**Background**

Stage, sports and studio crews place cameras where no operator can stand. They need a robotic pan-tilt camera head that is controlled over a network and works standing or hanging. We are a small precision machine shop and expect to sell 150 heads a year. We have no budget for moulds or dies, and one fitter assembles each head with hand tools.

**Goals**

- Carry a 4 kg camera and lens, also with their centre of mass 100 mm off the tilt axis.
- Pan through at least 270° and tilt through at least 300°, both at 45°/s or more.
- Show no play at the camera when a move reverses.
- Hold the camera if power or network fails.
- Let the user balance different cameras: at least 45 mm of adjustment in height and 70 mm fore and aft.
- Give the camera a network port, a trigger output, and 12 V and 5 V at 1 A each.

**Constraints**

- Mass without camera: 6 kg at most.
- At rest, no more than 250 mm wide and 340 mm high, to fit existing cases and rigs.
- Supply: 24 V DC, 120 W, from an outside adapter. Supply and network enter by latching D-size panel sockets.
- No cable may cross a moving joint on the outside.
- Underside: 3/8-16 UNC for a tripod, and four M6 on an 84 mm circle for hanging.
- Camera: 1/4-20 UNC screw with an anti-twist pin, as in ISO 1222. Accessories for 15 mm rods at 60 mm centres must fit.
- Dry indoor use, with dust and stage haze.
- Making cost: €1,900 or less.

---

**What the load asks of each axis**

Tilt is the hard axis. A 4 kg camera 100 mm off the axis asks 4 × 9.81 × 0.1 = 3.9 N m, and the arm's own weight adds about 0.7 N m by estimate. Pan lifts nothing when the head is level. It turns about 0.12 kg m², so reaching 45°/s in a quarter of a second takes 0.4 N m. I size one drive for tilt and use it on both axes: its pieces are then made 300 a year, and the fitter learns one joint.

**One column, not a fork**

A fork supports the camera on both sides. With 109 mm between pan axis and column, and columns 61 mm deep, it would be 2 × 170 = 340 mm wide, against a limit of 250. I choose an L-shaped pan body with one column and a one-sided tilt arm, 227 mm wide. The price is overhang. The camera hangs 114 mm in front of the first tilt bearing, which makes about 5 N m with the arm. Two 30 × 42 × 7 bearings at 25 mm centres take it as about 200 N at the rear and 260 N at the front, against a static rating of about 2.9 kN for that size.

**Holding without power**

A strain-wave gear has no play, but it can be driven backwards, so each axis would also need a brake. Two such sets take too much of the cost aim. Belts alone need several stages, and a brake on each axis as well. A single-start worm on a 50-tooth bronze wheel, module 2, does the reduction in one bought set, and its friction helps to hold.

A NEMA 17 stepper gives 0.21 N m at 900 rpm. A 2:1 belt and the worm make 100:1, and with an efficiency of 0.45 that is 0.21 × 100 × 0.45 = 9.4 N m peak. I rate the axis at two thirds of that, 6.3 N m, at 54°/s. The belt also lets the motor lie beside the worm. In line, half the worm, a bearing and the motor with its encoder take 12 + 6 + 50 = 68 mm before any coupling, and the housing ends 67 mm from its middle.

The worm's lead angle is atan(6.28 / 75.4) = 4.8°. The greased mesh, with a friction of 0.08 or less, has a friction angle of atan(0.08 / cos 20°) = 4.9° at most. So its hold at rest isn't shown, and vibration must be tested.

**Keeping play out of the worm**

Fixed centres would need shimming on every head, and play would grow as the bronze wears. Instead the worm, its bearings and the motor sit on a carrier that swings about a shoulder screw. A spring plunger pushes with 31.5 N at 89 mm from the pivot, and the mesh lies at 46 mm: 31.5 × 89 / 46 = 61 N. Parting force, worm thrust and carrier weight ask an estimated 59 N at rated torque. Only 2 N over an estimate doesn't show that the mesh stays closed: a stronger plunger has to be worked out. Above the rating the mesh can open slightly.

In the output joint, two wave washers preload the outer bearing rings with 150 N. That is twice the 75 N that hangs on the pan joint, and nothing is ground to fit.

**Cables through the joints**

The bundle could twist inside the spindle, but it would wind 150° or more each way in about 60 mm, on every long move. A 24-circuit capsule slip ring, 22 mm in diameter, goes into each hollow spindle. Pan needs 22 circuits: six for supply, four for network, four for the motor, five for its encoder and three for its home switch. Three circuits of 2 A carry each pole of the 5 A supply. A printed guide at its inner end leads the cables out.

**Frame and skin**

A base milled from solid starts as a 4.4 kg block. I use two ribbed plates in aluminium 6061-T6, six turned pillars and a printed shell. The pan plate and column plate follow the same pattern: 12 mm thick, with pockets milled to a 1.8 mm floor. Two gussets stiffen the column's foot.

The deep covers are printed in PA12 and painted. Moulding is ruled out by the tooling limit, and aluminium covers of the same wall would weigh over two and a half times as much. The worm wheel is 105 mm across, so the base shell and the column cover carry a local bulge of 57 mm radius instead of a deeper housing. The tilt arm and its connector box are milled from one block, which saves a joint between them.

**Setting the camera's place**

A carriage slides on a dovetail rail and is clamped by a lever: 53.5 mm of height. It carries two 15 × 12 mm aluminium tubes, 155 mm long, in slit clamps. These are the standard rods the accessories need, so they also serve as the fore-and-aft slide: 39 mm, to which the camera screw's slot adds 33 mm. With the rods fully out and the camera screw at the far end of its slot, the load is 99 mm from the clamp, and stress is 39 × 99 / 2 / 196 = 10 MPa in each rod.

Rods and column are sized together, so that the rods pass over the arm cover as the arm tilts. Rods of 200 mm would slide 84 mm, but fully out they would reach √(182² + 111²) = 213 mm from the tilt axis. A column 35 mm lower would leave only 147 mm from the axis down to the cover. Here the cover lies 182 mm down, and the rods reach √(137² + 111²) = 176 mm.

A keeper screw lets the clamp jaw open 1 mm only, so the carriage can't leave the rail. The camera screw is captive in its slot.

**Electronics**

The inlet board holds a fuse, reverse-polarity protection and a surge clamp. The main board under the arm cover drives both motors. The port board in the connector box makes 12 V and 5 V, at 1.5 A each. Motors at peak take 52 W, the camera outlets 28 W and the logic 1.5 W: 82 W in all. A Hall vane switch finds home on each axis, because grease and haze don't blind it. On a fault the controller ramps down and holds.

**Assembly and service**

The pan drive is built onto the base deck, then come pillars, shell and sockets. The tilt drive is built onto the column plate, which is screwed to the pan plate with its gussets and main board. This frame goes onto the pan spindle. The slip ring goes in with its plugs on, and floor and arm cover close. Tilt arm, second slip ring and column cover follow, then ports, rail and camera platform.

The floor comes off for the pan drive. The column cover comes off for the tilt drive with the arm in place, since its two front screws stand beside the arm. The carrier's shoulder screws get 1 N m only, or their shoulders sink into the plate and clamp the carrier.

**Check against the brief**

- Payload, 4 kg at 100 mm: torque met, about 4.6 N m against 6.3 rated; the grip of the height clamp, which is tightened by hand, is to be tested. With the carriage at its lower stop, the rods fully out and the camera screw at the far end of its slot, the camera alone asks 39 × 0.144 = 5.6 N m. With the arm's 0.7 N m that takes the whole rating, so the user must balance it.
- Pan: met, 300°.
- Tilt: met, 340°, for a camera that reaches no more than 182 mm from the tilt axis. With the carriage at its lower stop and the rods fully out, they clear the arm cover by 182 − 176 = 6 mm. A lens or accessory that reaches more than 182 mm from the tilt axis still meets the cover, which leaves less than 170 + 90 = 260° of the 300° asked; the buyer must name the longest lens. Nothing senses this, so the user sets software limits.
- Speed: met, 54°/s.
- Play at reversal: missed. The carrier's pivot hole is 0.04 mm wider than its screw, so a reversing worm thrust can turn the wheel by 0.04 / 50 rad = 0.05°. A closer fit, or a spring along the worm, and the stronger plunger must come first, then be tested.
- Hold on power loss: missed. There is no brake, and the worm's own hold is to be tested under vibration. If the worm slips, the camera swings down, so the tilt drive needs a spring-applied brake of at least (5.6 + 0.7) / 100 = 0.063 N m at the motor; its room and price have to be worked out. The model below still lacks this brake and the other changes named in this text, and can't be released without them. If only the network fails, the controller is to ramp down and hold under power: to be tested.
- Adjustment: met, 53.5 mm in height and 39 + 33 = 72 mm fore and aft, but missed fore and aft with an accessory clamp wider than 12 mm in front of the camera plate. The plate then sits further back on the rods and loses as much of the slide: a clamp of 20 mm leaves 29 + 33 = 62 mm. Rods 10 mm longer would reach √(147² + 111²) = 184 mm and meet the cover, so they must also sit higher. The rods slide 39 mm and the camera screw's slot gives the other 33, but the anti-twist pin serves only the 39, which misses the 70: it needs a thread that moves with the screw. Fore and aft needs a key.
- Camera ports: met. Their 12 V and 5 V, designed for 1.5 A each: to be tested on the first boards.
- Mass: met, 5.1 kg by my tally of the pieces, to be weighed.
- Size: met, 227 mm wide and 336.5 mm high over the cable clips.
- Supply: met, 82 W by calculation; power and network enter by latching D-size sockets.
- Cables: met, none crosses a joint outside.
- Mounting threads: met. Screws alone would let a head or camera that comes loose overhead fall, so base floor and tilt arm each have a lug with a 10 mm hole for a safety wire, to the rig and to the camera. Two steel wires with locking links, not in the parts list yet, are to come in the box, each rated by its maker to catch at least 10 kg; head and camera weigh 5.1 + 4 = 9.1 kg. The base's hole lies 104 mm from the middle of the mount, so a rig plate up to 190 mm across leaves it free. The lugs are to be tested with a drop. Camera screw: met. Anti-twist pin: missed for the many video cameras that have their hole in line with the lens, since it stands 14 mm to the side of the screw; to be tested with each other camera. It serves only with the screw at the back end of its slot; further forward it must be turned down. The camera plate also needs a pin thread in line with the lens; its place, clear of the screw's slot, has to be worked out. Rod diameter and centres: met, but only 10 mm of rod stands in front of the camera plate, so a wider accessory clamp needs the plate set further back on the rods.
- Dust and haze: to be tested. The joint bearings are sealed, but the joints have only narrow gaps and no ingress rating.
- Cost: not costed; all pieces, the brake and the fitter's hours must be priced against the €1,900 before release. The worm sets, the shared drive, the plate-and-pillar base and the printed covers serve it.

design.py (build123d, millimetres) builds the pieces and their assembly, and ends with product, the parts list, where each made piece names the folder of its shop programs. Its other words: bodies: what moves as one, the first standing still; joins: how the copies of a body hold; joints: a tree, each at 0 in the pose drawn; after: joints that move first; holds_by: the pair that keeps a setting, or hand, or load; stops: copies that meet at the end of a range; couples: gears, screws, belts and cables; cables: drawn only; order: each copy with the way it comes from, and how far; show: about six seconds of the product at work; stands: false if it is held, hung or bolted down; mounted: what a wall, door or bench holds; comes_out: pulls right out; carries: the load of its use; yearly: how many are made in a year; spec: the ratings, loads, sizes and flows of such a product; drives: what moves each axis; tools: tool points with their payload; tolerances: datums, sizes and fits that matter, by piece. Part 1 of 4:

FILE: design.py
"""Robotic pan-tilt camera head for a 4 kg payload: two like worm drives, an L-shaped pan body and a one-sided tilt arm."""
import functools
import math
from collections import namedtuple

from build123d import *


# ---------------------------------------------------------------- main sizes
HALF = 67  # half the depth of base and column
NOSE = 52  # from either axis to the end of its housing
REAR = -136  # end wall of the base
BASE_H = 65
NOSE_R = 32
REAR_R = 3
GAP = 2  # between the links
COLUMN_X = -109  # inner face of the column
COLUMN_T = 61
SHOULDER_R = 40
BACK_R = 11
TILT_Z = 276  # the rods, fully out, pass over the arm cover
PLATE = 12  # thickness of the four main plates
LIP = 2.3  # edge of a plate that shows beside its cover
FLOOR_LIP, FLOOR_EDGE_R = 4.7, 1.5
WEB = 1.8  # floor of the lightening pockets
POCKET_R, RELIEF_R, DEEP_R = 4.2, 2.1, 5.5  # inside corners, a little over the cutters
RIM = 2.5
WALL = 2.3  # covers
STEP = WALL + 0.3  # a cover slips over this step in its plate, and bears on it by a pad at each screw
SEAM, PAD_R = 0.2, 3.5  # room between a cover's edge and the plate's lip
LEAD_IN = 0.5
BULGE_R = 57  # clears the worm wheel
BULGE_FROM, BULGE_TO = -10, -37
COVER_SCREW_W = -6.5  # cover screws, behind a plate's outer face
PAN_Z = BASE_H + GAP
PAN_TOP = PAN_Z + PLATE
COLUMN_BACK = COLUMN_X - COLUMN_T
COLUMN_FOOT = PAN_TOP - TILT_Z

# ---------------------------------------------------------------- drive, the same on both axes
# Its frame: z along the joint, 0 on the outer face of the plate; x toward the nose; y along the worm.
BEARING_ID, BEARING_OD, BEARING_W = 30, 42, 7
BEARING_SPAN = 25
BEARING_1 = -2  # outer face of the first bearing
BEARING_END = BEARING_1 - BEARING_SPAN - BEARING_W
SPACER_L = BEARING_SPAN - BEARING_W
WAVE_OD, WAVE_ID, WAVE_T, WAVE_HIGH = 41.6, 35, 0.5, 2  # two nested wave washers preload the bearings with 150 N, twice the weight that can hang on them
BEARING_SEAT, SPRING_SEAT = BEARING_1 - BEARING_W, BEARING_END + BEARING_W + WAVE_HIGH + WAVE_T  # the two faces of the housing's shoulder
PILOT_DEPTH = PLATE + BEARING_1 + 0.2  # the plate's lip stands just clear of the first bearing
RETAINER_D = 39  # touches the outer rings only
SHOULDER_D = 34  # touches the inner rings only
PILOT_D = 48
FIT = 0.04  # play of a pilot, on the diameter
HOUSING_FLANGE_D, HOUSING_FLANGE_T, HOUSING_PCD = 67, 3.5, 57
HOUSING_END = BEARING_END - 0.5
RING_D, RING_L, RING_FLANGE_T, RING_PCD, RING_DISH = 22, 48, 2.4, 35, 3  # capsule slip ring; its flange lies on the driven plate
ROTOR_D, ROTOR_FLATS, ROTOR_L = 12, 9, 9
RING_Z = GAP + PLATE
ROTOR_END = RING_Z - RING_L - ROTOR_L
SPINDLE_BORE = RING_D + 0.4
FLANGE_D, FLANGE_PCD, FLANGE_FROM, FLANGE_TO = 50, 40, 0.5, 7.5
SPINDLE_END = -51
NUT_PITCH, NUT_D, NUT_T = 1.5, 38, 5  # slotted ring nut M30x1.5
KEY, KEY_L, KEY_DEPTH = 4, 8, 2.5  # parallel key DIN 6885 B
HUB_FROM, HUB_TO = -36, -45
KEY_W = (HUB_FROM + HUB_TO) / 2
VANE_T, VANE_R, VANE_WINDOW = 1, 47, (22, 38)
MODULE, TEETH, PRESSURE = 2, 50, 20  # a matched worm set; the module is the worm's axial one
MESH_FILM = 0.02  # grease between the flanks; the sprung carrier takes up all other play
WHEEL_PD = MODULE * TEETH
WHEEL_OD = WHEEL_PD + 2.6 * MODULE
WHEEL_BORE, WHEEL_FACE, WHEEL_W = 82, 8, -27
WHEEL_BACK = WHEEL_W - WHEEL_FACE / 2
WHEEL_PCD = 88.5  # rim screws and stop pins
HUB_D, HUB_T = 95, 3
WORM_PD, WORM_L, WORM_HUB_D, WORM_BORE = 24, 24, 15, 8
WORM_LEAD = math.pi * MODULE
WORM_OD, WORM_ROOT = WORM_PD + 2 * MODULE, WORM_PD - 2.5 * MODULE
WORM_X = -(WHEEL_PD + WORM_PD) / 2
WORM_PIN_Y, WORM_PIN_D, WORM_PIN_L = 24, 2.5, 12  # spring pin ISO 8752: it carries the worm's torque and thrust
WORM_ROOM = 0.3  # beside each bearing, so that the nut on the shaft takes out the end play
SMALL_OD, SMALL_W, SMALL_FLANGE_D, SMALL_FLANGE_T, SMALL_RING_D = 19, 6, 22, 1.5, 11  # flanged bearing F698
CHEEK_T, CHEEK_HALF = 4, 12.5  # the near cheek clears the wheel at the carrier's full swing
CHEEK_Y, MOTOR_Y = -20, 37  # inner faces of the carrier's two cheeks
SMALL_A, SMALL_B = CHEEK_Y - CHEEK_T - SMALL_FLANGE_T, MOTOR_Y + CHEEK_T + SMALL_FLANGE_T  # outer faces of the worm's bearings
ROOF_FROM, ROOF_TO, ROOF_X = -43.5, -48, WORM_X + CHEEK_HALF - DEEP_R
PIVOT_D, PIVOT_L, PIVOT_THREAD = 5, 3, 6  # the carrier's three shoulder screws
FOOT_T, SWING = PIVOT_L - 0.1, 0.6  # the foot slides under their heads, and this far each way round two of their shoulders
BAY_H = -PLATE - FOOT_T - ROOF_FROM  # roof and sole tie the cheeks into a closed frame against the worm's thrust; the worm goes in between them from the side
BAY_W = ROOF_FROM + BAY_H / 2
SOLE_OPENING = (17, 30)  # clears the worm's thread
BELT_PITCH, BELT_TEETH, BELT_W = 2, 68, 6  # GT2
MOTOR_TEETH, WORM_TEETH = 20, 40
PULLEY_Y, PULLEY_HUB_L, PULLEY_L = SMALL_B + 1.5, 7, 16
FLAT = 0.5  # depth of the flats under set screws
MOTOR_S, MOTOR_L, MOTOR_HOLES, MOTOR_PILOT, MOTOR_SHAFT, MOTOR_SHAFT_L = 42.3, 40, 31, 22, 5, 24  # NEMA 17
MOTOR_W = -34
ENCODER_D, ENCODER_L = 24, 10
TENSION = 2  # travel of the motor in its slots
STOP_SPREAD = 20  # the pan stops stand this far each side of the dead point
SENSOR_X, SENSOR_HOLES, SENSOR_T, SENSOR_BACK = -59, 17, 3, 4.5

# The lead guide holds the slip ring's rotor still, and takes its leads out in a channel under the home vane.
GUIDE_TURN, GUIDE_L, GUIDE_HALF, GUIDE_WALL = 212, 56, 7.2, 1.4
GUIDE_TUBE, GUIDE_BORE, GUIDE_FOOT_D = 19.6, 16, 24
FORK_W, FORK_FROM, FORK_TO = ROTOR_FLATS + 0.9, ROTOR_END + 6, ROTOR_END + 1
GUIDE_TOP, CHANNEL_H = SPINDLE_END - 0.8, 3.2
CHANNEL_TOP = GUIDE_TOP - GUIDE_WALL
GUIDE_FINGERS, FINGER_W, FINGER_T = (26, 39, 52), 5, 1
GUIDE_SCREW_Y = -17.8
LEAD_CIRCLE = 4.8  # the leads leave the slip ring's flange on this circle
# A cable's way through a joint: diameter, colour, place on the rotor's end (along and across the channel), place across the channel, angle at the flange.
Lane = namedtuple("Lane", "d finish rotor across flange")
PAN_LOOM = {
    "supply": Lane(2.8, "red plastic", (-2, 3), 5.3, 252), "network": Lane(2.4, "blue plastic", (2, 1.6), 2.2, 324), "encoder": Lane(2.2, "grey plastic", (2, -0.8), -0.3, 108),
    "motor": Lane(2.3, "black plastic", (2, -3.1), -2.8, 36), "home": Lane(1.8, "yellow plastic", (-2, -3.5), -5.7, 180)}
TILT_LOOM = {"feed": Lane(2.2, "red plastic", (0, 2.4), 2.4, 270), "network": Lane(2.4, "blue plastic", (0, -2.4), -2.4, 90)}

R_MOTOR, R_WORM = (n * BELT_PITCH / (2 * math.pi) for n in (MOTOR_TEETH, WORM_TEETH))
BELT_FREE = BELT_PITCH * BELT_TEETH - math.pi * (R_MOTOR + R_WORM)
BELT_CENTRES = (BELT_FREE + math.sqrt(BELT_FREE**2 - 8 * (R_WORM - R_MOTOR) ** 2)) / 4
BELT_SLANT = math.asin((R_WORM - R_MOTOR) / BELT_CENTRES)
BELT_RUN = BELT_CENTRES * math.cos(BELT_SLANT)
MOTOR_X = WORM_X - math.sqrt(BELT_CENTRES**2 - (MOTOR_W - WHEEL_W) ** 2)
# The carrier swings about its pivot. A spring plunger pushes off a hold-down screw's head with 31.5 N, and so holds the worm in mesh up to the rated torque.
PIVOT, HOLD_DOWNS = (-46.5, 46), [(-56.3, -43), (-114.5, 49.2)]
CARRIER_SCREWS = [PIVOT, *HOLD_DOWNS]
PIVOT_HEAD = (9, 4)
PLUNGER_D, PLUNGER_L, PLUNGER_PIN, PLUNGER_STROKE, PLUNGER_OUT = 8, 22, 3.5, 3, 0.7
PLUNGER_AT = (HOLD_DOWNS[0][0] + PIVOT_HEAD[0] / 2 + PLUNGER_OUT, HOLD_DOWNS[0][1], -18)
PLUNGER_BOSS_L, PLUNGER_BOSS_HALF = 9, 7

# ---------------------------------------------------------------- base
SHELL_SCREWS_X = (-105.5, -16)
NOSE_SCREW_Z = 8.5
PILLAR_D, PILLAR_SEAT = 8, 1.5
PILLARS = [(x, s * y) for x, y in ((-116, 59), (10.5, 59), (40, 45)) for s in (-1, 1)]
FLOOR_RIB, FLOOR_PAD = 7, 9
PILLAR_Z = FLOOR_RIB - PILLAR_SEAT
PILLAR_L = BASE_H - PLATE + PILLAR_SEAT - PILLAR_Z
MOUNT_X, MOUNT_PCD = -42, 84  # four M6 for hanging
TRIPOD_D, TRIPOD_PITCH, TRIPOD_OD = 9.525, 25.4 / 16, 14  # 3/8-16 UNC
TRIPOD_PRESS = 0.05
INLET_Y, INLET_Z = (-15.5, -42.5), 39  # power and network
D_FLANGE, D_HOLE = (26, 31, 2.3), 24  # D-size panel socket
D_SCREWS = [(-9.5, 12), (9.5, -12)]  # upper left and lower right, seen from outside
POWER_DEPTH, NETWORK_DEPTH, NETWORK_PLUG = 21, 34, (11.7, 8, 10)
FRAME_T, FRAME_Y, FRAME_FOOT, FRAME_SCREWS_Y = 8, (-59, 5), 22.5, (-52, 0)  # a frame that hangs from the deck takes the pull on both sockets
FRAME_X, DECK_STEP = REAR + WALL, 5
FRAME_TOP = BASE_H - DECK_STEP
DECK_RELIEF_X = FRAME_X + FRAME_T + 0.5
INSERT_L, BOSS_R, BOSS_L = 6, 3.8, 7.5
LUG_L, LUG_HALF, LUG_HOLE = 20, 9, 10  # lugs on base floor and tilt arm, for the links of two safety wires

# ---------------------------------------------------------------- pan body
ARM_HALF, ARM_NOSE, ARM_TOP, ARM_R, ARM_EDGE_R = 57, 50, 94, 30, 10
ARM_ROOF = 3
ARM_GROOVES, ARM_GROOVE_PITCH, ARM_GROOVE_W, GROOVE_DEPTH = 9, 11, 6, 0.6
ARM_SCREW_X = 43.5
SIDE_SCREW_Z = 75.2
COLUMN_SCREWS_Z = (88, 226)
COLUMN_SIDE_SCREW_X = -135
SHOULDER_SCREWS = [(35.5, -51), (35.5, 51)]  # beside the tilt arm, so that the cover can go on after it
GUSSET_Y, GUSSET_T, GUSSET_L, GUSSET_H, GUSSET_TOE = 59, 10, 34, 38, 20
GUSSET_SCREW_Z, GUSSET_SCREW_X = 110, -143
FOOT_SCREW_Y, FOOT_DOWEL_Y = 41, 51
WINDOW_HALF, WINDOW_H = 34, 12  # cable way into the column
FOOT_EDGE_R = 1.5
LAMP_AT = (-6.5, 40)
NETWORK_SWITCH_AT, NETWORK_SWITCH = (-150, -22), (26, 30, 10)

# ---------------------------------------------------------------- tilt arm; its frame is the tilt drive's, z = 0 on its back
TILT_HALF, TILT_T, TILT_END, TILT_EDGE_R = 46, 12.5, -123, 4
TILT_LUG_Y, TILT_LUG_FROM = -30, 6.5  # leaves room for a link between lug and column
BOX_FROM, BOX_T, BOX_R = -24, 30, 2
BOX_FLOOR, BOX_WALL, BOX_ROOF, BOX_LIP = 4, 3.5, 5, 1.8
LID_LIP, LID_T, LID_SKIN = 1.6, 5, 2.5
LID_SEAT = BOX_T - LID_T
LID_GROOVES, LID_GROOVE_PITCH, LID_GROOVE_W, LID_GROOVE_L = 7, 10.2, 5.2, 57
BOX_MID = (BOX_FROM + NOSE) / 2
LID_SCREWS = [(BOX_MID + a * 32.4, b * 39.5) for a in (-1, 1) for b in (-1, 1)]
RJ45_X, RJ45 = 26.4, (16, 18.7, 13.6)
RJ45_PEGS = [(3.25, 8.13, 11.43), (1.6, 5.08, 15.54)]  # pegs and shield legs: hole, distance from the mouth, span
USB_X, USB, USB_SET_BACK = 11, (9, 6.8, 3.3), 0.2  # USB Type-C: the plug goes home before its grip meets the wall
TRIGGER_AT, OUTLET_AT, TOGGLE_AT = (11.5, 12), (-4.7, 13), (18, 18.5)
PORT_HOLES_X, PORT_HOLES_Z = (-17, 45), 15.6  # for a cable clamp
RAIL_HALF, RAIL_T, RAIL_FLOOR, RAIL_LIP, RAIL_R = 41.3, 14.2, 5, 6.8, 5
RAIL_BAND_HALF, RAIL_BAND = 23, RAIL_FLOOR - 0.3
DOVETAIL_H, DOVETAIL_W, DOVETAIL_ANGLE = 7, 5, 30  # the flanks lie at this angle to the rail's back
FLANK = math.tan(math.radians(DOVETAIL_ANGLE))
RAIL_NECK = DOVETAIL_H - DOVETAIL_W * FLANK
RAIL_TOP = BOX_FROM - 0.5
RAIL_SCREWS = [(x, s * 15.3) for x in (-39.5, -105.3) for s in (-1, 1)]
RAIL_DOWELS = [(-39.5, 0), (-105.3, 0)]
CARRIAGE_H, CARRIAGE_T, CARRIAGE_HALF = 40, 12.6, 41.5
CARRIAGE_X = -97.5  # its middle, below the tilt axis
JAW_T, JAW_HOOK, JAW_GAP, JAW_R, JAW_EDGE_R = 9.5, 12.4, 0.5, 1.5, 1
HOOK_REACH, HOOK_LAND, HOOK_TOOTH, HEEL = 4.7, 1.8, 10.2, 0.8  # the clamp jaw bears on its heel and at its hook's root; its tooth only stands behind the flank
JAW_SCREW_Z, JAW_PINS = 6.7, 13
KEEPER_AT, KEEPER_D, KEEPER_L, KEEPER_THREAD, KEEPER_HEAD = (7, 5.5), 4, 20, 5, (7, 3)
JAW_TRAVEL = 1  # the keeper screw lets the clamp jaw open no further, so the carriage can neither leave the rail nor ride over its stops
CARRIAGE_POCKET = CARRIAGE_HALF + JAW_GAP + JAW_TRAVEL - KEEPER_L
STOP_HEAD_D = 4.7
LIFT = BOX_FROM - CARRIAGE_X - CARRIAGE_H / 2
LEVER_D, LEVER_HUB_L, LEVER_L, LEVER_T, LEVER_STUD = 12.5, 22, 18.5, 9, 22
LEVER_WASHER_T = 1.2

# ---------------------------------------------------------------- camera platform
ROD_D, ROD_BORE, ROD_L, ROD_CENTRES = 15, 12, 155, 60  # 15 mm lightweight rod system
ROD_Z, ROD_END_Y, ROD_FIT, SLIT = 172.5, -125, 0.04, 1.5
BRACKET_FROM = COLUMN_X + GAP + TILT_T + RAIL_T + CARRIAGE_T
BRACKET_TO, BRACKET_HALF, BRACKET_TOP, BRACKET_BOTTOM = 41, 18, 9.5, -14
BRACKET_FLANGE, BRACKET_SHOULDER, BRACKET_NOTCH = 3.7, (-46, 27), 14
BRACKET_RIB = (-4.5, -1)
BRACKET_SCREW_Y, BRACKET_DOWEL_Y, BRACKET_SCREW_Z = 20, 8, -2.5
CLAMP_X = 18.4
CAMERA_Y = -45  # back of the camera plate
CAMERA_HALF, CAMERA_L, CAMERA_TOP, CAMERA_T, CAMERA_RIB_T = 40, 70, 20, 6, 10
BLOCK_L, BLOCK_BOTTOM, BLOCK_GAP, CHANNEL_HALF, SCALLOP_R = 18, -9, 11.3, 19, 17
CAMERA_SCREW_Y, CAMERA_ENTRY_Y, CAMERA_SLOT_END, CAMERA_PIN_X = -27, -52, -60, -14  # screw to pin as in ISO 1222
CAMERA_PIN_L, CAMERA_PIN_PROUD, CAMERA_LUG_R = 10, 4, 4  # a set screw, which is turned down flush for a camera with no hole there
CAMERA_THREAD, CAMERA_PITCH, CAMERA_PROUD = 6.35, 25.4 / 20, 4.5  # 1/4-20 UNC
CAMERA_HEAD_D, CAMERA_HEAD_T, COIN_SLOT = 11.5, 3.6, (2, 1.8)
CAMERA_NECK, CAMERA_NECK_SLOT, CAMERA_LEDGE, CAMERA_SLOT_W = 4.4, 4.6, 3, 7  # the screw goes in by a thread in the slot, and its neck runs between two ledges

# ---------------------------------------------------------------- cable clips and boards
CLIP_L, CLIP_W, CLIP_H, CLIP_SCREWS, CLIP_FLOOR = 30.5, 8.5, 8.5, 12.7, 5.5
BASE_CLIPS_X, BASE_CLIP_Z = (-101, -7), 22
ARM_CLIPS_X = (-82, -22)
COLUMN_CLIP = (-152.5, 263)
BOX_CLIP_Y, BOX_CLIP_Z = 17.5, 9.5
BOARD_T = 1.6  # the three boards
MAIN_AT, MAIN = (-67.5, 0), (71, 88)
MAIN_HOLES = [(a * 30.5, b * 39.5) for a in (-1, 1) for b in (-1, 1)]
INLET_AT, INLET = (-60, -58.5, 28), (44, 36)  # upright on the shell's wall, so that its plugs and fuse are at hand with the floor off
INLET_HOLES, INLET_PIN_HOLE = [(17.5, 12.5), (-17.5, -12.5)], 1.7
PORT_Z, PORT_RELIEF, PORT_WALL = LID_SEAT - 0.2, 6, 1.3
PORT_EDGE = TILT_HALF - PORT_WALL - 0.2
PORT_OUTLINE = [(-32, -19.5), (33, -19.5), (33, -11), (PORT_EDGE, -11), (PORT_EDGE, 38), (33, 38), (33, 45), (-32, 45), (-32, 24), (-19.5, 24), (-19.5, 13), (-32, 13)]
PORT_WINDOWS = [((-6.5, -5), (10.5, 13.5)), ((19, -8.5), (27.5, 15))]  # the leads come up through these to their sockets, which face the lid
PORT_HOLES = [(a * 24, y) for a in (-1, 1) for y in (-15.3, 40.8)]

# Keyed side-entry sockets: pitch, width beyond the pins, reach before and behind them, height, how far the plug stands out, amps a pin.
Series = namedtuple("Series", "make pitch more front back high out amps")
SERIES = {
    "PH": Series("JST PH", 2, 3.9, 6.25, 1.35, 4.8, 2.5, 2), "XH": Series("JST XH", 2.5, 4.9, 9.2, 2.3, 6.1, 2.5, 3),
    "VH": Series("JST VH", 3.96, 3.9, 13.4, 2, 8.5, 2.5, 10), "PL": Series("Molex Pico-Lock", 1.5, 5.25, 6.1, 0.5, 2, 1.5, 3)}
Socket = namedtuple("Socket", "series ways x y turn behind", defaults=(False,))
MAIN_SOCKETS = {
    "supply": Socket("XH", 6, 26, -19, 90), "pan home": Socket("PH", 3, 29, -4, 90),
    "pan encoder": Socket("PH", 5, 29, 7.5, 90), "pan motor": Socket("PH", 4, 29, 20, 90),
    "network": Socket("PH", 6, -29, -27.5, -90), "lamp": Socket("PH", 2, -29, -16, -90),
    "tilt encoder": Socket("PH", 5, -29, -5.5, -90), "tilt motor": Socket("PH", 4, -29, 7, -90),
    "tilt home": Socket("PH", 3, -29, 17.3, -90), "feed": Socket("XH", 4, -26, 29, -90)}
INLET_SOCKETS = {"in": Socket("VH", 2, 8.6, -11.5, 90), "out": Socket("XH", 6, -6, 2.7, 0)}
PORT_SOCKETS = {
    "feed": Socket("PL", 4, -5, 21, 0, True), "network": Socket("PL", 5, 8, 21, 0, True),
    "trigger": Socket("PL", 3, 35.3, 9, -90, True), "outlet": Socket("PL", 2, 35.3, -4.7, -90, True),
    "switch": Socket("PL", 2, -22, 33.6, 0, True)}

# ---------------------------------------------------------------- frames
PAN = Location((0, 0, BASE_H))
TILT = Plane((COLUMN_X, 0, TILT_Z), x_dir=(0, 0, 1), z_dir=(1, 0, 0)).location
DRIVES = (PAN, TILT)
TILT_ARM = TILT * Pos(0, 0, GAP)
RAIL = TILT_ARM * Pos(0, 0, TILT_T)
CARRIAGE = RAIL * Pos(CARRIAGE_X, 0, RAIL_T)
BRACKET = Location((0, 0, ROD_Z))
CAMERA = Location((0, CAMERA_Y, ROD_Z))
WORM = Plane((WORM_X, 0, WHEEL_W), x_dir=(1, 0, 0), z_dir=(0, 1, 0)).location
MOTOR = Plane((MOTOR_X, MOTOR_Y, MOTOR_W), x_dir=(1, 0, 0), z_dir=(0, 1, 0)).location
BELT_TURN = math.degrees(math.atan2(WHEEL_W - MOTOR_W, MOTOR_X - WORM_X))
MAIN_BOARD = Location((*MAIN_AT, PAN_TOP))
GUIDE = Rot(0, 0, GUIDE_TURN)
INLET_BOARD = Plane(INLET_AT, x_dir=(-1, 0, 0), z_dir=(0, 1, 0)).location
PORT_BOARD = TILT_ARM * Plane((0, 0, PORT_Z), x_dir=(0, 1, 0), z_dir=(0, 0, -1)).location
INLETS = [Plane((REAR, y, INLET_Z), x_dir=(0, -1, 0), z_dir=(-1, 0, 0)).location for y in INLET_Y]
BASE_CLIPS = [Plane((x, -HALF, BASE_CLIP_Z), x_dir=(1, 0, 0), z_dir=(0, -1, 0)).location for x in BASE_CLIPS_X]
ARM_CLIPS = [Plane((x, -ARM_HALF, SIDE_SCREW_Z), x_dir=(1, 0, 0), z_dir=(0, -1, 0)).location for x in ARM_CLIPS_X]
COLUMN_CLIPS = [Plane((COLUMN_CLIP[0], -HALF, COLUMN_CLIP[1]), x_dir=(0, 0, 1), z_dir=(0, -1, 0)).location]
BOX_CLIPS = [TILT_ARM * Plane((NOSE, s * BOX_CLIP_Y, BOX_CLIP_Z), x_dir=(0, 1, 0), z_dir=(1, 0, 0)).location for s in (1, -1)]
GUSSETS = [Plane((COLUMN_X - PLATE, s * GUSSET_Y, PAN_TOP), x_dir=(-1, 0, 0), z_dir=(0, 1, 0)).location for s in (-1, 1)]

# ---------------------------------------------------------------- holes
UP, DOWN, EAST, WEST, NORTH, SOUTH = (0, 0, 1), (0, 0, -1), (1, 0, 0), (-1, 0, 0), (0, 1, 0), (0, -1, 0)
ON_Z, UNDER_Z = (Align.CENTER, Align.CENTER, Align.MIN), (Align.CENTER, Align.CENTER, Align.MAX)
PITCH = {2.5: 0.45, 3: 0.5, 4: 0.7, 5: 0.8, 6: 1, 8: 1.25}
CLEARANCE = {3: 3.4, 4: 4.5, 5: 5.5, 6: 6.6}
COUNTERBORE = {3: 6, 4: 8, 5: 9.5}
TIGHT, SLIP = -0.02, 0.02  # reamer sizes for pins and rings that are pressed in, or that slip in
SINK = 2.24  # head of an ISO 10642 screw, in diameters
# kind: tap, ream (both blind, or with "through"), plain, clear, sink, counterbore. face: the way that the mouth looks.
Holes = namedtuple("Holes", "kind d face at depth head pitch", defaults=(0, None))


def at_z(z, points):
    return [(x, y, z) for x, y in points]


def circle_of(d, count, start=0, centre=(0, 0)):
    turns = [math.radians(start + 360 * k / count) for k in range(count)]
    return [(centre[0] + d / 2 * math.cos(t), centre[1] + d / 2 * math.sin(t)) for t in turns]


def both_sides(kind, d, half, places, depth):
    """The same holes in the two side faces at y = -half and +half; places are (x, z)."""
    return [Holes(kind, d, (0, s, 0), [(x, s * half, z) for x, z in places], depth) for s in (-1, 1)]


def clip_screws(middles):
    return [m + s * CLIP_SCREWS / 2 for m in middles for s in (-1, 1)]


FLANGE_SCREWS = [circle_of(FLANGE_PCD, 1, s * angle)[0] for angle in (30, 90, 140) for s in (-1, 1)]  # between the slip ring's screws, and clear of the box's wall
FLANGE_DOWEL_ANGLE = 60
FLANGE_DOWEL = circle_of(FLANGE_PCD, 1, FLANGE_DOWEL_ANGLE)
RING_SCREWS = circle_of(RING_PCD, 3)
GUIDE_SCREWS = [(WORM_X + s * 5, GUIDE_SCREW_Y) for s in (-1, 1)]
HOUSING_SCREWS = circle_of(HOUSING_PCD, 6)
RIM_SCREWS = circle_of(WHEEL_PCD, 6)
WHEEL_PIN = [(0, -WHEEL_PCD / 2)]
PAN_STOPS = [circle_of(WHEEL_PCD, 1, 90 + s * STOP_SPREAD)[0] for s in (-1, 1)]
TILT_STOPS = [(0, WHEEL_PCD / 2)]
STOP_DEPTH = 7.5
RECESS = FLANGE_TO - GAP  # takes the spindle's flange in the driven plate
MOUNT_HOLES = circle_of(MOUNT_PCD, 4, 45, (MOUNT_X, 0))
INLET_BOSSES = [(INLET_AT[0] - x, INLET_AT[1], INLET_AT[2] + y) for x, y in INLET_HOLES]
MAIN_PADS = [(MAIN_AT[0] + x, MAIN_AT[1] + y) for x, y in MAIN_HOLES]
PORT_POSTS = [(y, x) for x, y in PORT_HOLES]
SWITCH_EAR = NETWORK_SWITCH[1] / 2 + 4
SWITCH_PADS = [(NETWORK_SWITCH_AT[0], NETWORK_SWITCH_AT[1] + s * SWITCH_EAR) for s in (-1, 1)]
INLET_SCREWS = [(y - right, INLET_Z + up) for y in INLET_Y for right, up in D_SCREWS]
FRAME_SCREWS = [(FRAME_X + FRAME_T / 2, y) for y in FRAME_SCREWS_Y]
FOOT_X = COLUMN_X - PLATE / 2
RAIL_STOP_X = CARRIAGE_X - CARRIAGE_H / 2 - STOP_HEAD_D / 2
BRACKET_LEVEL = ROD_Z + BRACKET_SCREW_Z - TILT_Z - CARRIAGE_X  # the bracket's screws, in the carriage's frame

DRIVE_HOLES = [Holes("tap", 4, DOWN, at_z(-PLATE, HOUSING_SCREWS + CARRIER_SCREWS), 7.6)]
RING_HOLES = Holes("tap through", 3, UP, at_z(PLATE, RING_SCREWS), PLATE - RECESS)
COLUMN_DOWEL_HOLES = Holes("ream", 4 + TIGHT, WEST, [(COLUMN_FOOT, s * FOOT_DOWEL_Y, -PLATE / 2) for s in (-1, 1)], 8.5)
FLOOR_HOLES = [
    Holes("sink", 4, DOWN, at_z(0, PILLARS), FLOOR_RIB),
    Holes("tap through", 6, DOWN, at_z(0, MOUNT_HOLES), FLOOR_PAD),
    Holes("ream through", TRIPOD_OD, UP, [(MOUNT_X, 0, FLOOR_PAD)], FLOOR_PAD),
    Holes("plain", PILLAR_D + 0.2, UP, at_z(FLOOR_RIB, PILLARS), PILLAR_SEAT),
    Holes("tap", 3, EAST, [(NOSE - STEP, 0, NOSE_SCREW_Z)], 6.5)]
SHELL_HOLES = [
    *both_sides("sink", 3, HALF, [(x, BASE_H + COVER_SCREW_W) for x in SHELL_SCREWS_X], STEP),
    Holes("sink", 3, EAST, [(NOSE, 0, BASE_H + COVER_SCREW_W), (NOSE, 0, NOSE_SCREW_Z)], STEP),
    Holes("plain", 4, SOUTH, [(x, -HALF, BASE_CLIP_Z) for x in clip_screws(BASE_CLIPS_X)], BOSS_L),
    Holes("plain", 4, NORTH, INLET_BOSSES, 7.2),
    Holes("plain", 4, WEST, [(REAR, y, z) for y, z in INLET_SCREWS], WALL),
    Holes("plain", D_HOLE + 0.5, WEST, [(REAR, y, INLET_Z) for y in INLET_Y], WALL)]
# The inlet frame's own frame: x and y as seen from outside, z = 0 on the face that lies on the shell.
FRAME_HOLES = [
    Holes("tap through", 3, UP, [(-y, z, 0) for y, z in INLET_SCREWS], FRAME_T),
    Holes("tap", 4, NORTH, [(-y, FRAME_TOP, -FRAME_T / 2) for y in FRAME_SCREWS_Y], 8.5)]
DECK_HOLES = [
    Holes("sink", 4, UP, at_z(0, PILLARS), PLATE), Holes("sink", 4, UP, at_z(0, FRAME_SCREWS), DECK_STEP), *DRIVE_HOLES,
    Holes("ream", 4 + TIGHT, DOWN, at_z(-PLATE, PAN_STOPS), STOP_DEPTH),
    Holes("plain", PILLAR_D + 0.2, DOWN, at_z(-PLATE, PILLARS), PILLAR_SEAT),
    *both_sides("tap", 3, HALF - STEP, [(x, COVER_SCREW_W) for x in SHELL_SCREWS_X], 6.5),
    Holes("tap", 3, EAST, [(NOSE - STEP, 0, COVER_SCREW_W)], 6.5)]
PAN_PLATE_HOLES = [
    Holes("sink", 4, UP, at_z(PLATE, FLANGE_SCREWS), PLATE - RECESS),
    Holes("sink", 6, DOWN, [(x, s * y, 0) for x, y in ((FOOT_X, FOOT_SCREW_Y), (GUSSET_SCREW_X, GUSSET_Y)) for s in (-1, 1)], PLATE),
    RING_HOLES,
    Holes("ream through", 4 + SLIP, UP, [(FOOT_X, -FOOT_DOWEL_Y, PLATE)], PLATE),
    Holes("tap", 3, UP, at_z(PLATE, MAIN_PADS + SWITCH_PADS + [(ARM_SCREW_X, 0)]), 7.5),
    Holes("tap", 3, SOUTH, [(x, STEP - ARM_HALF, SIDE_SCREW_Z - PAN_Z) for x in clip_screws(ARM_CLIPS_X)], 8.8),
    Holes("tap", 3, NORTH, [(x, ARM_HALF - STEP, SIDE_SCREW_Z - PAN_Z) for x in ARM_CLIPS_X], 6.5),
    *both_sides("tap", 3, HALF - STEP, [(COLUMN_SIDE_SCREW_X, SIDE_SCREW_Z - PAN_Z)], 6.5)]
ARM_H = ARM_TOP - PAN_Z
ARM_COVER_HOLES = [
    Holes("counterbore", 3, UP, [(ARM_SCREW_X, 0, ARM_H)], ARM_H - PLATE, ARM_H - PLATE - 6),
    Holes("sink", 3, NORTH, [(x, ARM_HALF, SIDE_SCREW_Z - PAN_Z) for x in ARM_CLIPS_X], STEP),
    Holes("clear", 3, SOUTH, [(x, -ARM_HALF, SIDE_SCREW_Z - PAN_Z) for x in clip_screws(ARM_CLIPS_X)], STEP)]
COLUMN_PLATE_HOLES = [
    Holes("sink", 6, UP, [(GUSSET_SCREW_Z - TILT_Z, s * GUSSET_Y, 0) for s in (1, -1)], PLATE),
    Holes("sink", 4, UP, at_z(0, SHOULDER_SCREWS), PLATE),
    Holes("ream through", 6, UP, at_z(0, [LAMP_AT]), WEB), *DRIVE_HOLES,
    Holes("ream", 4 + TIGHT, DOWN, at_z(-PLATE, TILT_STOPS), STOP_DEPTH),
    Holes("tap", 6, WEST, [(COLUMN_FOOT, s * FOOT_SCREW_Y, -PLATE / 2) for s in (-1, 1)], 14.5),
    COLUMN_DOWEL_HOLES,
    *both_sides("tap", 3, HALF - STEP, [(z - TILT_Z, COVER_SCREW_W) for z in COLUMN_SCREWS_Z], 6.5)]
COLUMN_COVER_HOLES = [
    *both_sides("sink", 3, HALF, [*((z - TILT_Z, COVER_SCREW_W) for z in COLUMN_SCREWS_Z), (SIDE_SCREW_Z - TILT_Z, COLUMN_SIDE_SCREW_X - COLUMN_X)], STEP),
    Holes("plain", 4, NORTH, [(z - TILT_Z, HALF, COLUMN_CLIP[0] - COLUMN_X) for z in clip_screws([COLUMN_CLIP[1]])], BOSS_L),
    Holes("plain", 5, UP, at_z(-PLATE, SHOULDER_SCREWS), 10)]
GUSSET_HOLES = [
    Holes("tap", 6, WEST, [(0, GUSSET_SCREW_Z - PAN_TOP, 0)], 14.5),
    Holes("tap", 6, SOUTH, [(COLUMN_X - PLATE - GUSSET_SCREW_X, 0, 0)], 14.5)]
TILT_ARM_HOLES = [
    Holes("sink", 4, UP, at_z(PLATE, FLANGE_SCREWS), PLATE - RECESS),
    Holes("tap", 3, UP, at_z(LID_SEAT, LID_SCREWS), 7.5),
    Holes("tap", 3, UP, at_z(PORT_Z - BOARD_T, PORT_POSTS), 7.5),
    Holes("tap", 4, UP, at_z(TILT_T, RAIL_SCREWS), 7.6),
    Holes("ream", 4 + TIGHT, UP, at_z(TILT_T, RAIL_DOWELS), 6),
    Holes("tap", 3, EAST, [(NOSE, y, BOX_CLIP_Z) for y in clip_screws((-BOX_CLIP_Y, BOX_CLIP_Y))], 7.5),
    Holes("tap", 3, NORTH, [(x, TILT_HALF, PORT_HOLES_Z) for x in PORT_HOLES_X], 3.5),
    Holes("tap through", 6, NORTH, [(TRIGGER_AT[0], TILT_HALF, TRIGGER_AT[1])], BOX_WALL, pitch=0.5),
    Holes("tap through", 8, NORTH, [(OUTLET_AT[0], TILT_HALF, OUTLET_AT[1])], BOX_WALL, pitch=0.75),
    Holes("plain", 6.2, SOUTH, [(TOGGLE_AT[0], -TILT_HALF, TOGGLE_AT[1])], BOX_WALL),
    RING_HOLES]
LID_HOLES = [Holes("counterbore", 3, UP, at_z(LID_T, LID_SCREWS), LID_T, 3.2)]
RAIL_HOLES = [
    Holes("counterbore", 4, UP, at_z(RAIL_BAND, RAIL_SCREWS), RAIL_BAND, 2.2),
    Holes("ream", 4 + SLIP, DOWN, at_z(0, RAIL_DOWELS[:1]), 2.5),
    Holes("tap", 2.5, UP, [(RAIL_STOP_X, s * (RAIL_HALF - RAIL_LIP / 2), RAIL_T) for s in (-1, 1)], 6.7)]
CARRIAGE_HOLES = [
    Holes("counterbore", 5, DOWN, [(BRACKET_LEVEL, s * BRACKET_SCREW_Y, 0) for s in (-1, 1)], CARRIAGE_T, 5.5),
    Holes("ream through", 4 + SLIP, DOWN, [(BRACKET_LEVEL, -BRACKET_DOWEL_Y, 0)], CARRIAGE_T),
    Holes("tap", 6, NORTH, [(0, CARRIAGE_HALF, JAW_SCREW_Z)], 13.5),
    Holes("ream", 4 + TIGHT, NORTH, [(s * JAW_PINS, CARRIAGE_HALF, JAW_SCREW_Z) for s in (-1, 1)], 7),
    Holes("tap", 4, SOUTH, [(s * JAW_PINS, -CARRIAGE_HALF, JAW_SCREW_Z) for s in (-1, 1)], 8),
    Holes("ream", 4 + TIGHT, SOUTH, [(0, -CARRIAGE_HALF, JAW_SCREW_Z)], 7),
    *(Holes("plain", KEEPER_D + 0.3, (0, s, 0), [(KEEPER_AT[0], s * CARRIAGE_HALF, KEEPER_AT[1])], CARRIAGE_HALF - CARRIAGE_POCKET) for s in (1, -1))]  # for the keeper screw, and for its key
# A jaw's frame: z = 0 where it meets the carriage, z outward; y = 0 on the rail's lips, y toward the rail.
FIXED_JAW_HOLES = [
    Holes("counterbore", 4, UP, [(s * JAW_PINS, -JAW_SCREW_Z, JAW_T) for s in (-1, 1)], JAW_T, 4.2),
    Holes("ream", 4 + SLIP, DOWN, [(0, -JAW_SCREW_Z, 0)], 5.5)]
CLAMP_JAW_HOLES = [
    Holes("clear", 6, UP, [(0, -JAW_SCREW_Z, JAW_T)], JAW_T),
    Holes("plain", 4.2, DOWN, [(s * JAW_PINS, -JAW_SCREW_Z, JAW_GAP) for s in (-1, 1)], 5.5),
    Holes("tap", 3, DOWN, [(KEEPER_AT[0], -KEEPER_AT[1], JAW_GAP)], KEEPER_THREAD + 0.8)]
BRACKET_HOLES = [
    Holes("counterbore", 4, DOWN, [(s * CLAMP_X, 0, BRACKET_BOTTOM) for s in (-1, 1)], -BRACKET_BOTTOM, 4.5),
    Holes("tap through", 4, UP, [(s * CLAMP_X, 0, BRACKET_TOP) for s in (-1, 1)], BRACKET_TOP),
    Holes("tap", 5, WEST, [(BRACKET_FROM, s * BRACKET_SCREW_Y, BRACKET_SCREW_Z) for s in (-1, 1)], 10.5),
    Holes("ream", 4 + TIGHT, WEST, [(BRACKET_FROM, s * BRACKET_DOWEL_Y, BRACKET_SCREW_Z) for s in (-1, 1)], 6),
    Holes("ream through", ROD_D + ROD_FIT, SOUTH, [(s * ROD_CENTRES / 2, -BRACKET_HALF, 0) for s in (-1, 1)], 2 * BRACKET_HALF)]
CAMERA_HOLES = [
    Holes("counterbore", 4, DOWN, [(s * CLAMP_X, -BLOCK_L / 2, BLOCK_BOTTOM) for s in (-1, 1)], -BLOCK_BOTTOM, 3),
    Holes("tap", 4, DOWN, [(s * CLAMP_X, -BLOCK_L / 2, 0) for s in (-1, 1)], 11.2),
    Holes("tap through", 4, UP, [(s * CAMERA_PIN_X, CAMERA_SCREW_Y, CAMERA_TOP) for s in (1, -1)], CAMERA_RIB_T),
    Holes("ream through", ROD_D + ROD_FIT, NORTH, [(s * ROD_CENTRES / 2, 0, 0) for s in (-1, 1)], BLOCK_L),
    Holes("tap through", CAMERA_THREAD, DOWN, [(0, CAMERA_ENTRY_Y, CAMERA_TOP - CAMERA_T)], CAMERA_LEDGE, pitch=CAMERA_PITCH)]
CARRIER_HOLES = [
    Holes("ream through", PIVOT_D + SLIP, UP, at_z(-PLATE, [PIVOT]), FOOT_T),
    Holes("plain", PIVOT_D + 2 * SWING, UP, at_z(-PLATE, HOLD_DOWNS), FOOT_T + 0.3),
    Holes("tap", PLUNGER_D, EAST, [(PLUNGER_AT[0] + PLUNGER_BOSS_L, *PLUNGER_AT[1:])], PLUNGER_BOSS_L + 2 * PITCH[PLUNGER_D]),  # runs out into the foot
    Holes("tap through", 3, DOWN, [(SENSOR_X, s * SENSOR_HOLES / 2, ROOF_TO) for s in (-1, 1)], ROOF_FROM - ROOF_TO),
    Holes("tap through", 3, DOWN, at_z(ROOF_TO, GUIDE_SCREWS), ROOF_FROM - ROOF_TO + POCKET_R / 2),  # runs out in the bay's corner
    Holes("ream through", SMALL_OD + TIGHT / 2, NORTH, [(WORM_X, MOTOR_Y + CHEEK_T, WHEEL_W)], MOTOR_Y - CHEEK_Y + 2 * CHEEK_T)]
HOUSING_HOLES = [Holes("clear", 4, DOWN, at_z(-PLATE - HOUSING_FLANGE_T, HOUSING_SCREWS), HOUSING_FLANGE_T)]
SPINDLE_HOLES = [
    Holes("tap through", 4, UP, at_z(FLANGE_TO, FLANGE_SCREWS), FLANGE_TO - FLANGE_FROM),
    Holes("ream", 4 + TIGHT, UP, at_z(FLANGE_TO, FLANGE_DOWEL), 4.5)]
HUB_HOLES = [
    Holes("clear", 3, DOWN, at_z(WHEEL_BACK - HUB_T, RIM_SCREWS), HUB_T),
    Holes("plain", 4.2, DOWN, at_z(WHEEL_BACK - HUB_T, WHEEL_PIN), HUB_T + 0.3)]  # the pin only clocks the wheel; the pilot centres it
WHEEL_HOLES = [
    Holes("tap through", 3, DOWN, at_z(-WHEEL_FACE / 2, RIM_SCREWS), WHEEL_FACE),
    Holes("ream through", 4 + TIGHT, DOWN, at_z(-WHEEL_FACE / 2, WHEEL_PIN), WHEEL_FACE)]
WORM_HOLES = [Holes("plain", WORM_PIN_D, EAST, [(WORM_HUB_D / 2, 0, WORM_PIN_Y)], WORM_HUB_D)]
SHAFT_HOLES = [Holes("plain", WORM_PIN_D, EAST, [(WORM_BORE / 2, 0, WORM_PIN_Y)], WORM_BORE + 0.3)]
GUIDE_HOLES = [Holes("clear", 3, DOWN, at_z(CHANNEL_TOP, GUIDE_SCREWS), ROOF_TO - CHANNEL_TOP)]
PILLAR_HOLES = [Holes("tap", 4, UP, [(0, 0, PILLAR_L)], 11), Holes("tap", 4, DOWN, [(0, 0, 0)], 11)]

# ---------------------------------------------------------------- turned sections: (radius, z) or (radius, z, chamfer)
SPINDLE_SECTION = [
    (SPINDLE_BORE / 2, SPINDLE_END, LEAD_IN), (BEARING_ID / 2, SPINDLE_END, 0.8), (BEARING_ID / 2, BEARING_1), (SHOULDER_D / 2, BEARING_1),
    (SHOULDER_D / 2, FLANGE_FROM), ((FLANGE_D - FIT) / 2, FLANGE_FROM, 0.3), ((FLANGE_D - FIT) / 2, FLANGE_TO, LEAD_IN),
    (SPINDLE_BORE / 2, FLANGE_TO, LEAD_IN)]
HOUSING_SECTION = [
    (BEARING_OD / 2, HOUSING_END, LEAD_IN), (PILOT_D / 2 - 0.5, HOUSING_END, LEAD_IN), (PILOT_D / 2 - 0.5, -PLATE - HOUSING_FLANGE_T),
    (HOUSING_FLANGE_D / 2, -PLATE - HOUSING_FLANGE_T, 0.3), (HOUSING_FLANGE_D / 2, -PLATE, 0.3), ((PILOT_D - FIT) / 2, -PLATE),
    ((PILOT_D - FIT) / 2, BEARING_1 - 0.5, LEAD_IN), (BEARING_OD / 2, BEARING_1 - 0.5, LEAD_IN), (BEARING_OD / 2, BEARING_SEAT), (RETAINER_D / 2, BEARING_SEAT),
    (RETAINER_D / 2, BEARING_SEAT - 1), (SHOULDER_D / 2 + 1, BEARING_SEAT - 2.5), (SHOULDER_D / 2 + 1, SPRING_SEAT), (BEARING_OD / 2, SPRING_SEAT)]
HUB_SECTION = [
    (BEARING_ID / 2 + 0.015, HUB_TO, LEAD_IN), (20, HUB_TO, LEAD_IN), (20, HUB_FROM - 2.5), (27, HUB_FROM - 2.5), (38, WHEEL_BACK - HUB_T),
    (HUB_D / 2, WHEEL_BACK - HUB_T, 0.3), (HUB_D / 2, WHEEL_BACK, 0.3), ((WHEEL_BORE - FIT) / 2, WHEEL_BACK), ((WHEEL_BORE - FIT) / 2, WHEEL_BACK + 2.5, LEAD_IN),
    (38.5, WHEEL_BACK + 2.5), (38.5, WHEEL_BACK - 0.3), (26, HUB_FROM), (BEARING_ID / 2 + 0.015, HUB_FROM, LEAD_IN)]
WHEEL_SECTION = [(WHEEL_BORE / 2, -WHEEL_FACE / 2, LEAD_IN), (WHEEL_OD / 2, -WHEEL_FACE / 2), (WHEEL_OD / 2, WHEEL_FACE / 2), (WHEEL_BORE / 2, WHEEL_FACE / 2, LEAD_IN)]
WORM_FROM, WORM_TO = SMALL_A + SMALL_W + WORM_ROOM, SMALL_B - SMALL_W - WORM_ROOM
WORM_SECTION = [
    (WORM_BORE / 2, WORM_FROM, 0.3), (SMALL_RING_D / 2, WORM_FROM), (SMALL_RING_D / 2, WORM_FROM + 1), (WORM_HUB_D / 2, WORM_FROM + 1), (WORM_HUB_D / 2, -WORM_L / 2),
    (WORM_OD / 2, -WORM_L / 2, 2), (WORM_OD / 2, WORM_L / 2, 2), (WORM_HUB_D / 2, WORM_L / 2), (WORM_HUB_D / 2, WORM_TO - 1),
    (SMALL_RING_D / 2, WORM_TO - 1), (SMALL_RING_D / 2, WORM_TO), (WORM_BORE / 2, WORM_TO, 0.3)]
SHAFT_FROM, SHAFT_TO, SHAFT_R = SMALL_A - 5.5, PULLEY_Y + PULLEY_L, WORM_BORE / 2 - 0.01
SHAFT_SECTION = [
    (0, SHAFT_FROM), (SHAFT_R, SHAFT_FROM, 0.7), (SHAFT_R, SMALL_B), (SMALL_RING_D / 2, SMALL_B), (SMALL_RING_D / 2, PULLEY_Y),
    (SHAFT_R, PULLEY_Y), (SHAFT_R, SHAFT_TO, LEAD_IN), (0, SHAFT_TO)]
SHAFT_FLAT, SHAFT_FLAT_L = PULLEY_Y + PULLEY_HUB_L / 2, 6
TRIPOD_SECTION = [
    (TRIPOD_D / 2, 0.2), ((TRIPOD_OD + TRIPOD_PRESS) / 2, 0.2, LEAD_IN), ((TRIPOD_OD + TRIPOD_PRESS) / 2, FLOOR_PAD), (8.5, FLOOR_PAD), (8.5, FLOOR_PAD + 1.5), (TRIPOD_D / 2, FLOOR_PAD + 1.5)]
CAMERA_TIP, CAMERA_NECK_L = CAMERA_T + CAMERA_PROUD, CAMERA_LEDGE + 0.2
CAMERA_SCREW_SECTION = [
    (0, -CAMERA_HEAD_T), (CAMERA_HEAD_D / 2, -CAMERA_HEAD_T, LEAD_IN), (CAMERA_HEAD_D / 2, 0), (CAMERA_NECK / 2, 0), (CAMERA_NECK / 2, CAMERA_NECK_L),
    (CAMERA_THREAD / 2, CAMERA_NECK_L), (CAMERA_THREAD / 2, CAMERA_TIP, 0.8), (0, CAMERA_TIP)]
PILLAR_SECTION = [(0, 0), (PILLAR_D / 2, 0, 0.4), (PILLAR_D / 2, PILLAR_L, 0.4), (0, PILLAR_L)]


def ring_section(bore, outside, length, edge=0.3):
    return [(bore / 2, 0, edge), (outside / 2, 0, edge), (outside / 2, length, edge), (bore / 2, length, edge)]


INNER_SPACER_SECTION = ring_section(BEARING_ID + 0.1, SHOULDER_D, SPACER_L)
HUB_SPACER_SECTION = ring_section(BEARING_ID + 0.1, SHOULDER_D, BEARING_END - HUB_FROM)
ROD_SECTION = ring_section(ROD_BORE, ROD_D, ROD_L, 0.4)


# ---------------------------------------------------------------- features that many pieces share
def chamfered(section):
    """The corners of a turned section, with its chamfers worked in."""
    out = []
    for before, corner, after in zip([section[-1], *section], section, [*section[1:], section[0]]):
        here = Vector(*corner[:2])
        ends = [here + (Vector(*p[:2]) - here).normalized() * corner[2] for p in (before, after)] if len(corner) > 2 else [here]
        out += [(p.X, p.Y) for p in ends]
    return out


def turn(section):
    """Revolves a section about z into the piece that is being built."""
    with BuildSketch(Plane.XZ) as half:
        Polygon(*chamfered(section), align=None)
    revolve(half.sketch, Axis.Z)


def turned(section, *holes):
    with BuildPart() as piece:
        turn(section)
        drill(*holes)
    return piece.part

def drill(*patterns):
    """Cuts hole patterns into the piece that is being built; threads are drawn at their major diameter."""
    for holes in patterns:
        with Locations(*[Plane(p, z_dir=holes.face) for p in holes.at]):
            d = CLEARANCE[holes.d] if holes.kind in ("clear", "sink", "counterbore") else holes.d
            Cylinder(d / 2, holes.depth, align=UNDER_Z, mode=Mode.SUBTRACT)
            if holes.kind == "tap":
                Cylinder((d - PITCH[d]) / 2, holes.depth + 2 * PITCH[d], align=UNDER_Z, mode=Mode.SUBTRACT)
            if holes.kind == "ream":
                Cylinder(round(d) / 2 - 0.1, holes.depth + 0.6, align=UNDER_Z, mode=Mode.SUBTRACT)
            if holes.kind == "sink":
                Cone(d / 2, SINK * holes.d / 2, (SINK * holes.d - d) / 2, align=UNDER_Z, mode=Mode.SUBTRACT)
            if holes.kind == "counterbore":
                Cylinder(COUNTERBORE[holes.d] / 2, holes.head, align=UNDER_Z, mode=Mode.SUBTRACT)


def bosses(r, *patterns):
    """Adds a boss behind each hole, as long as the hole."""
    for holes in patterns:
        with Locations(*[Plane(p, z_dir=holes.face) for p in holes.at]):
            Cylinder(r, holes.depth, align=UNDER_Z)


def seat(d, z, depth, face, centre=(0, 0), lead_in=LEAD_IN):
    """A round seat with a chamfered mouth at height z."""
    with Locations(Plane((*centre, z), z_dir=face)):
        Cylinder(d / 2, depth, align=UNDER_Z, mode=Mode.SUBTRACT)
        Cone(d / 2, d / 2 + lead_in, lead_in, align=UNDER_Z, mode=Mode.SUBTRACT)


def slab(sketch, z0, z1, mode=Mode.ADD):
    """Extrudes a sketch between two heights."""
    extrude(Pos(0, 0, z0) * sketch, z1 - z0, dir=UP, mode=mode)


def outline(*corners):
    """A face through corners (x, y) or (x, y, radius)."""
    with BuildSketch() as face:
        Polygon(*[c[:2] for c in corners], align=None)
        for x, y, r in (c for c in corners if len(c) > 2 and c[2] > 0):
            fillet(face.vertices().sort_by_distance((x, y, 0))[0], r)
    return face.sketch


def plan(x0, x1, half, r0, r1, inset=0):
    """A plan from x0 to x1, symmetric about y = 0, with corner radii r0 and r1 at its two ends."""
    x0, x1, half, r0, r1 = x0 + inset, x1 - inset, half - inset, r0 - inset, r1 - inset
    return outline((x0, -half, r0), (x1, -half, r1), (x1, half, r1), (x0, half, r0))


def pockets(field, pads=(), ribs=(), radius=POCKET_R):
    """What a cutter clears of the field when it leaves round pads (x, y, r) and ribs (from, to, width)."""
    with BuildSketch() as centres:
        add(field)
        offset(amount=-radius)
        for x, y, r in pads:
            with Locations((x, y)):
                Circle(r + radius, mode=Mode.SUBTRACT)
        for a, b, width in ribs:
            with Locations(((a[0] + b[0]) / 2, (a[1] + b[1]) / 2)):
                SlotCenterToCenter(math.dist(a, b), width + 2 * radius, math.degrees(math.atan2(b[1] - a[1], b[0] - a[0])), mode=Mode.SUBTRACT)
    with BuildSketch() as cleared:
        add([face for face in centres.faces() if face.area > 12])
        offset(amount=radius)
    return cleared.sketch


def pads(points, r):
    return [(x, y, r) for x, y in points]


def mirrored(ribs):
    return [((a[0], s * a[1]), (b[0], s * b[1]), width) for a, b, width in ribs for s in (-1, 1)]


def rim_at(piece, z):
    """The outer edges of the largest face at height z."""
    faces = [f for f in piece.faces().filter_by(Axis.Z) if abs(f.center().Z - z) < 1e-4]
    return max(faces, key=lambda f: f.area).outer_wire().edges()


def base_plan(inset=0):
    return plan(REAR, NOSE, HALF, REAR_R, NOSE_R, inset)


def bulge(z0, z1, inset=0):
    """The part of a cover that clears the worm wheel."""
    with BuildPart() as drum:
        with Locations((0, 0, z0)):
            Cylinder(BULGE_R - inset, z1 - z0, align=ON_Z)
        if not inset:
            fillet(drum.edges().filter_by(GeomType.CIRCLE), 1.5)
        split(bisect_by=Plane.YZ.offset(NOSE - 12))
    return drum.part


def drive_pads():
    return [(0, 0, HOUSING_FLANGE_D / 2 + 0.5), *pads(CARRIER_SCREWS, 6)]


def dowel_slot(centre, angle, depth):
    """For the second dowel of a pair, or the one beside a pilot, which only keeps the piece from turning."""
    with BuildSketch() as slot:
        with Locations(centre):
            SlotCenterToCenter(1, 4 + FIT, rotation=angle)
    slab(slot.sketch, 0, depth, Mode.SUBTRACT)


def bearing_seat():
    seat(PILOT_D, -PLATE, PILOT_DEPTH, DOWN)
    Cylinder(RETAINER_D / 2, PLATE, align=UNDER_Z, mode=Mode.SUBTRACT)


def flange_seat():
    seat(FLANGE_D, 0, RECESS, DOWN)
    seat(SPINDLE_BORE, PLATE, PLATE, UP, lead_in=1)
    dowel_slot(FLANGE_DOWEL[0], FLANGE_DOWEL_ANGLE, PLATE)


def safety_lug(end, y, z0, z1):
    """Adds a lug beyond the end of a plate at x = end, with a hole for the link of a safety wire."""
    lug = symmetric((end - LUG_L, -LUG_HALF, 8), (end, -LUG_HALF, 3), (end, -LUG_HALF - 4), (end + 2, -LUG_HALF - 4))
    slab(lug.moved(Pos(0, y)), z0, z1)
    seat(LUG_HOLE, z1, z1 - z0, UP, (end - LUG_L / 2, y))


# ---------------------------------------------------------------- base
def make_base_floor():
    nose_lug = outline((NOSE - STEP - 10, -5, 2), (NOSE - STEP, -5), (NOSE - STEP, 5), (NOSE - STEP - 10, 5, 2))
    near, far = MOUNT_HOLES[0], MOUNT_HOLES[1]
    ribs = mirrored([((MOUNT_X, 0), near, 5), ((MOUNT_X, 0), far, 5), (near, PILLARS[3], 5), (far, (far[0], HALF), 4), (near, PILLARS[5], 4)])
    ribs += [(far, PILLARS[1], 5), (MOUNT_HOLES[2], PILLARS[0], 5), ((MOUNT_X, 0), (REAR, 0), 10)]  # the last one backs the safety lug
    round_pads = [*pads(PILLARS, 6), *pads(MOUNT_HOLES, 6), (MOUNT_X, 0, 10), (NOSE - STEP - 4, 0, 8)]
    with BuildPart() as floor:
        slab(base_plan(), 0, FLOOR_LIP)
        safety_lug(REAR, 0, 0, FLOOR_LIP)
        fillet(rim_at(floor, 0), FLOOR_EDGE_R)
        slab(base_plan(STEP), FLOOR_LIP, FLOOR_RIB)
        slab(pockets(base_plan(STEP + RIM), round_pads, ribs), WEB, FLOOR_RIB, Mode.SUBTRACT)
        slab(nose_lug, FLOOR_LIP, PLATE)
        for points, r in ((MOUNT_HOLES, 6), ([(MOUNT_X, 0)], 10)):
            with Locations(*at_z(FLOOR_RIB, points)):
                Cylinder(r, FLOOR_PAD - FLOOR_RIB, align=ON_Z)
        drill(*FLOOR_HOLES)
    return floor.part


def make_base_shell():
    foot, top, low, high = FLOOR_LIP + SEAM, BASE_H - LIP - SEAM, BASE_H + BULGE_TO, BASE_H + BULGE_FROM
    with BuildPart() as shell:
        slab(base_plan(), foot, top)
        add(bulge(low, high))
        slab(base_plan(WALL), foot, top, Mode.SUBTRACT)
        chamfer([e for face in shell.faces().filter_by(Axis.Z) for wire in face.inner_wires() for e in wire.edges()], 0.3)
        add(bulge(low + 1.7, high - 1.7, WALL), mode=Mode.SUBTRACT)
        bosses(PAD_R, *SHELL_HOLES[:3])
        bosses(BOSS_R, *SHELL_HOLES[3:5])
        drill(*SHELL_HOLES)
    return shell.part
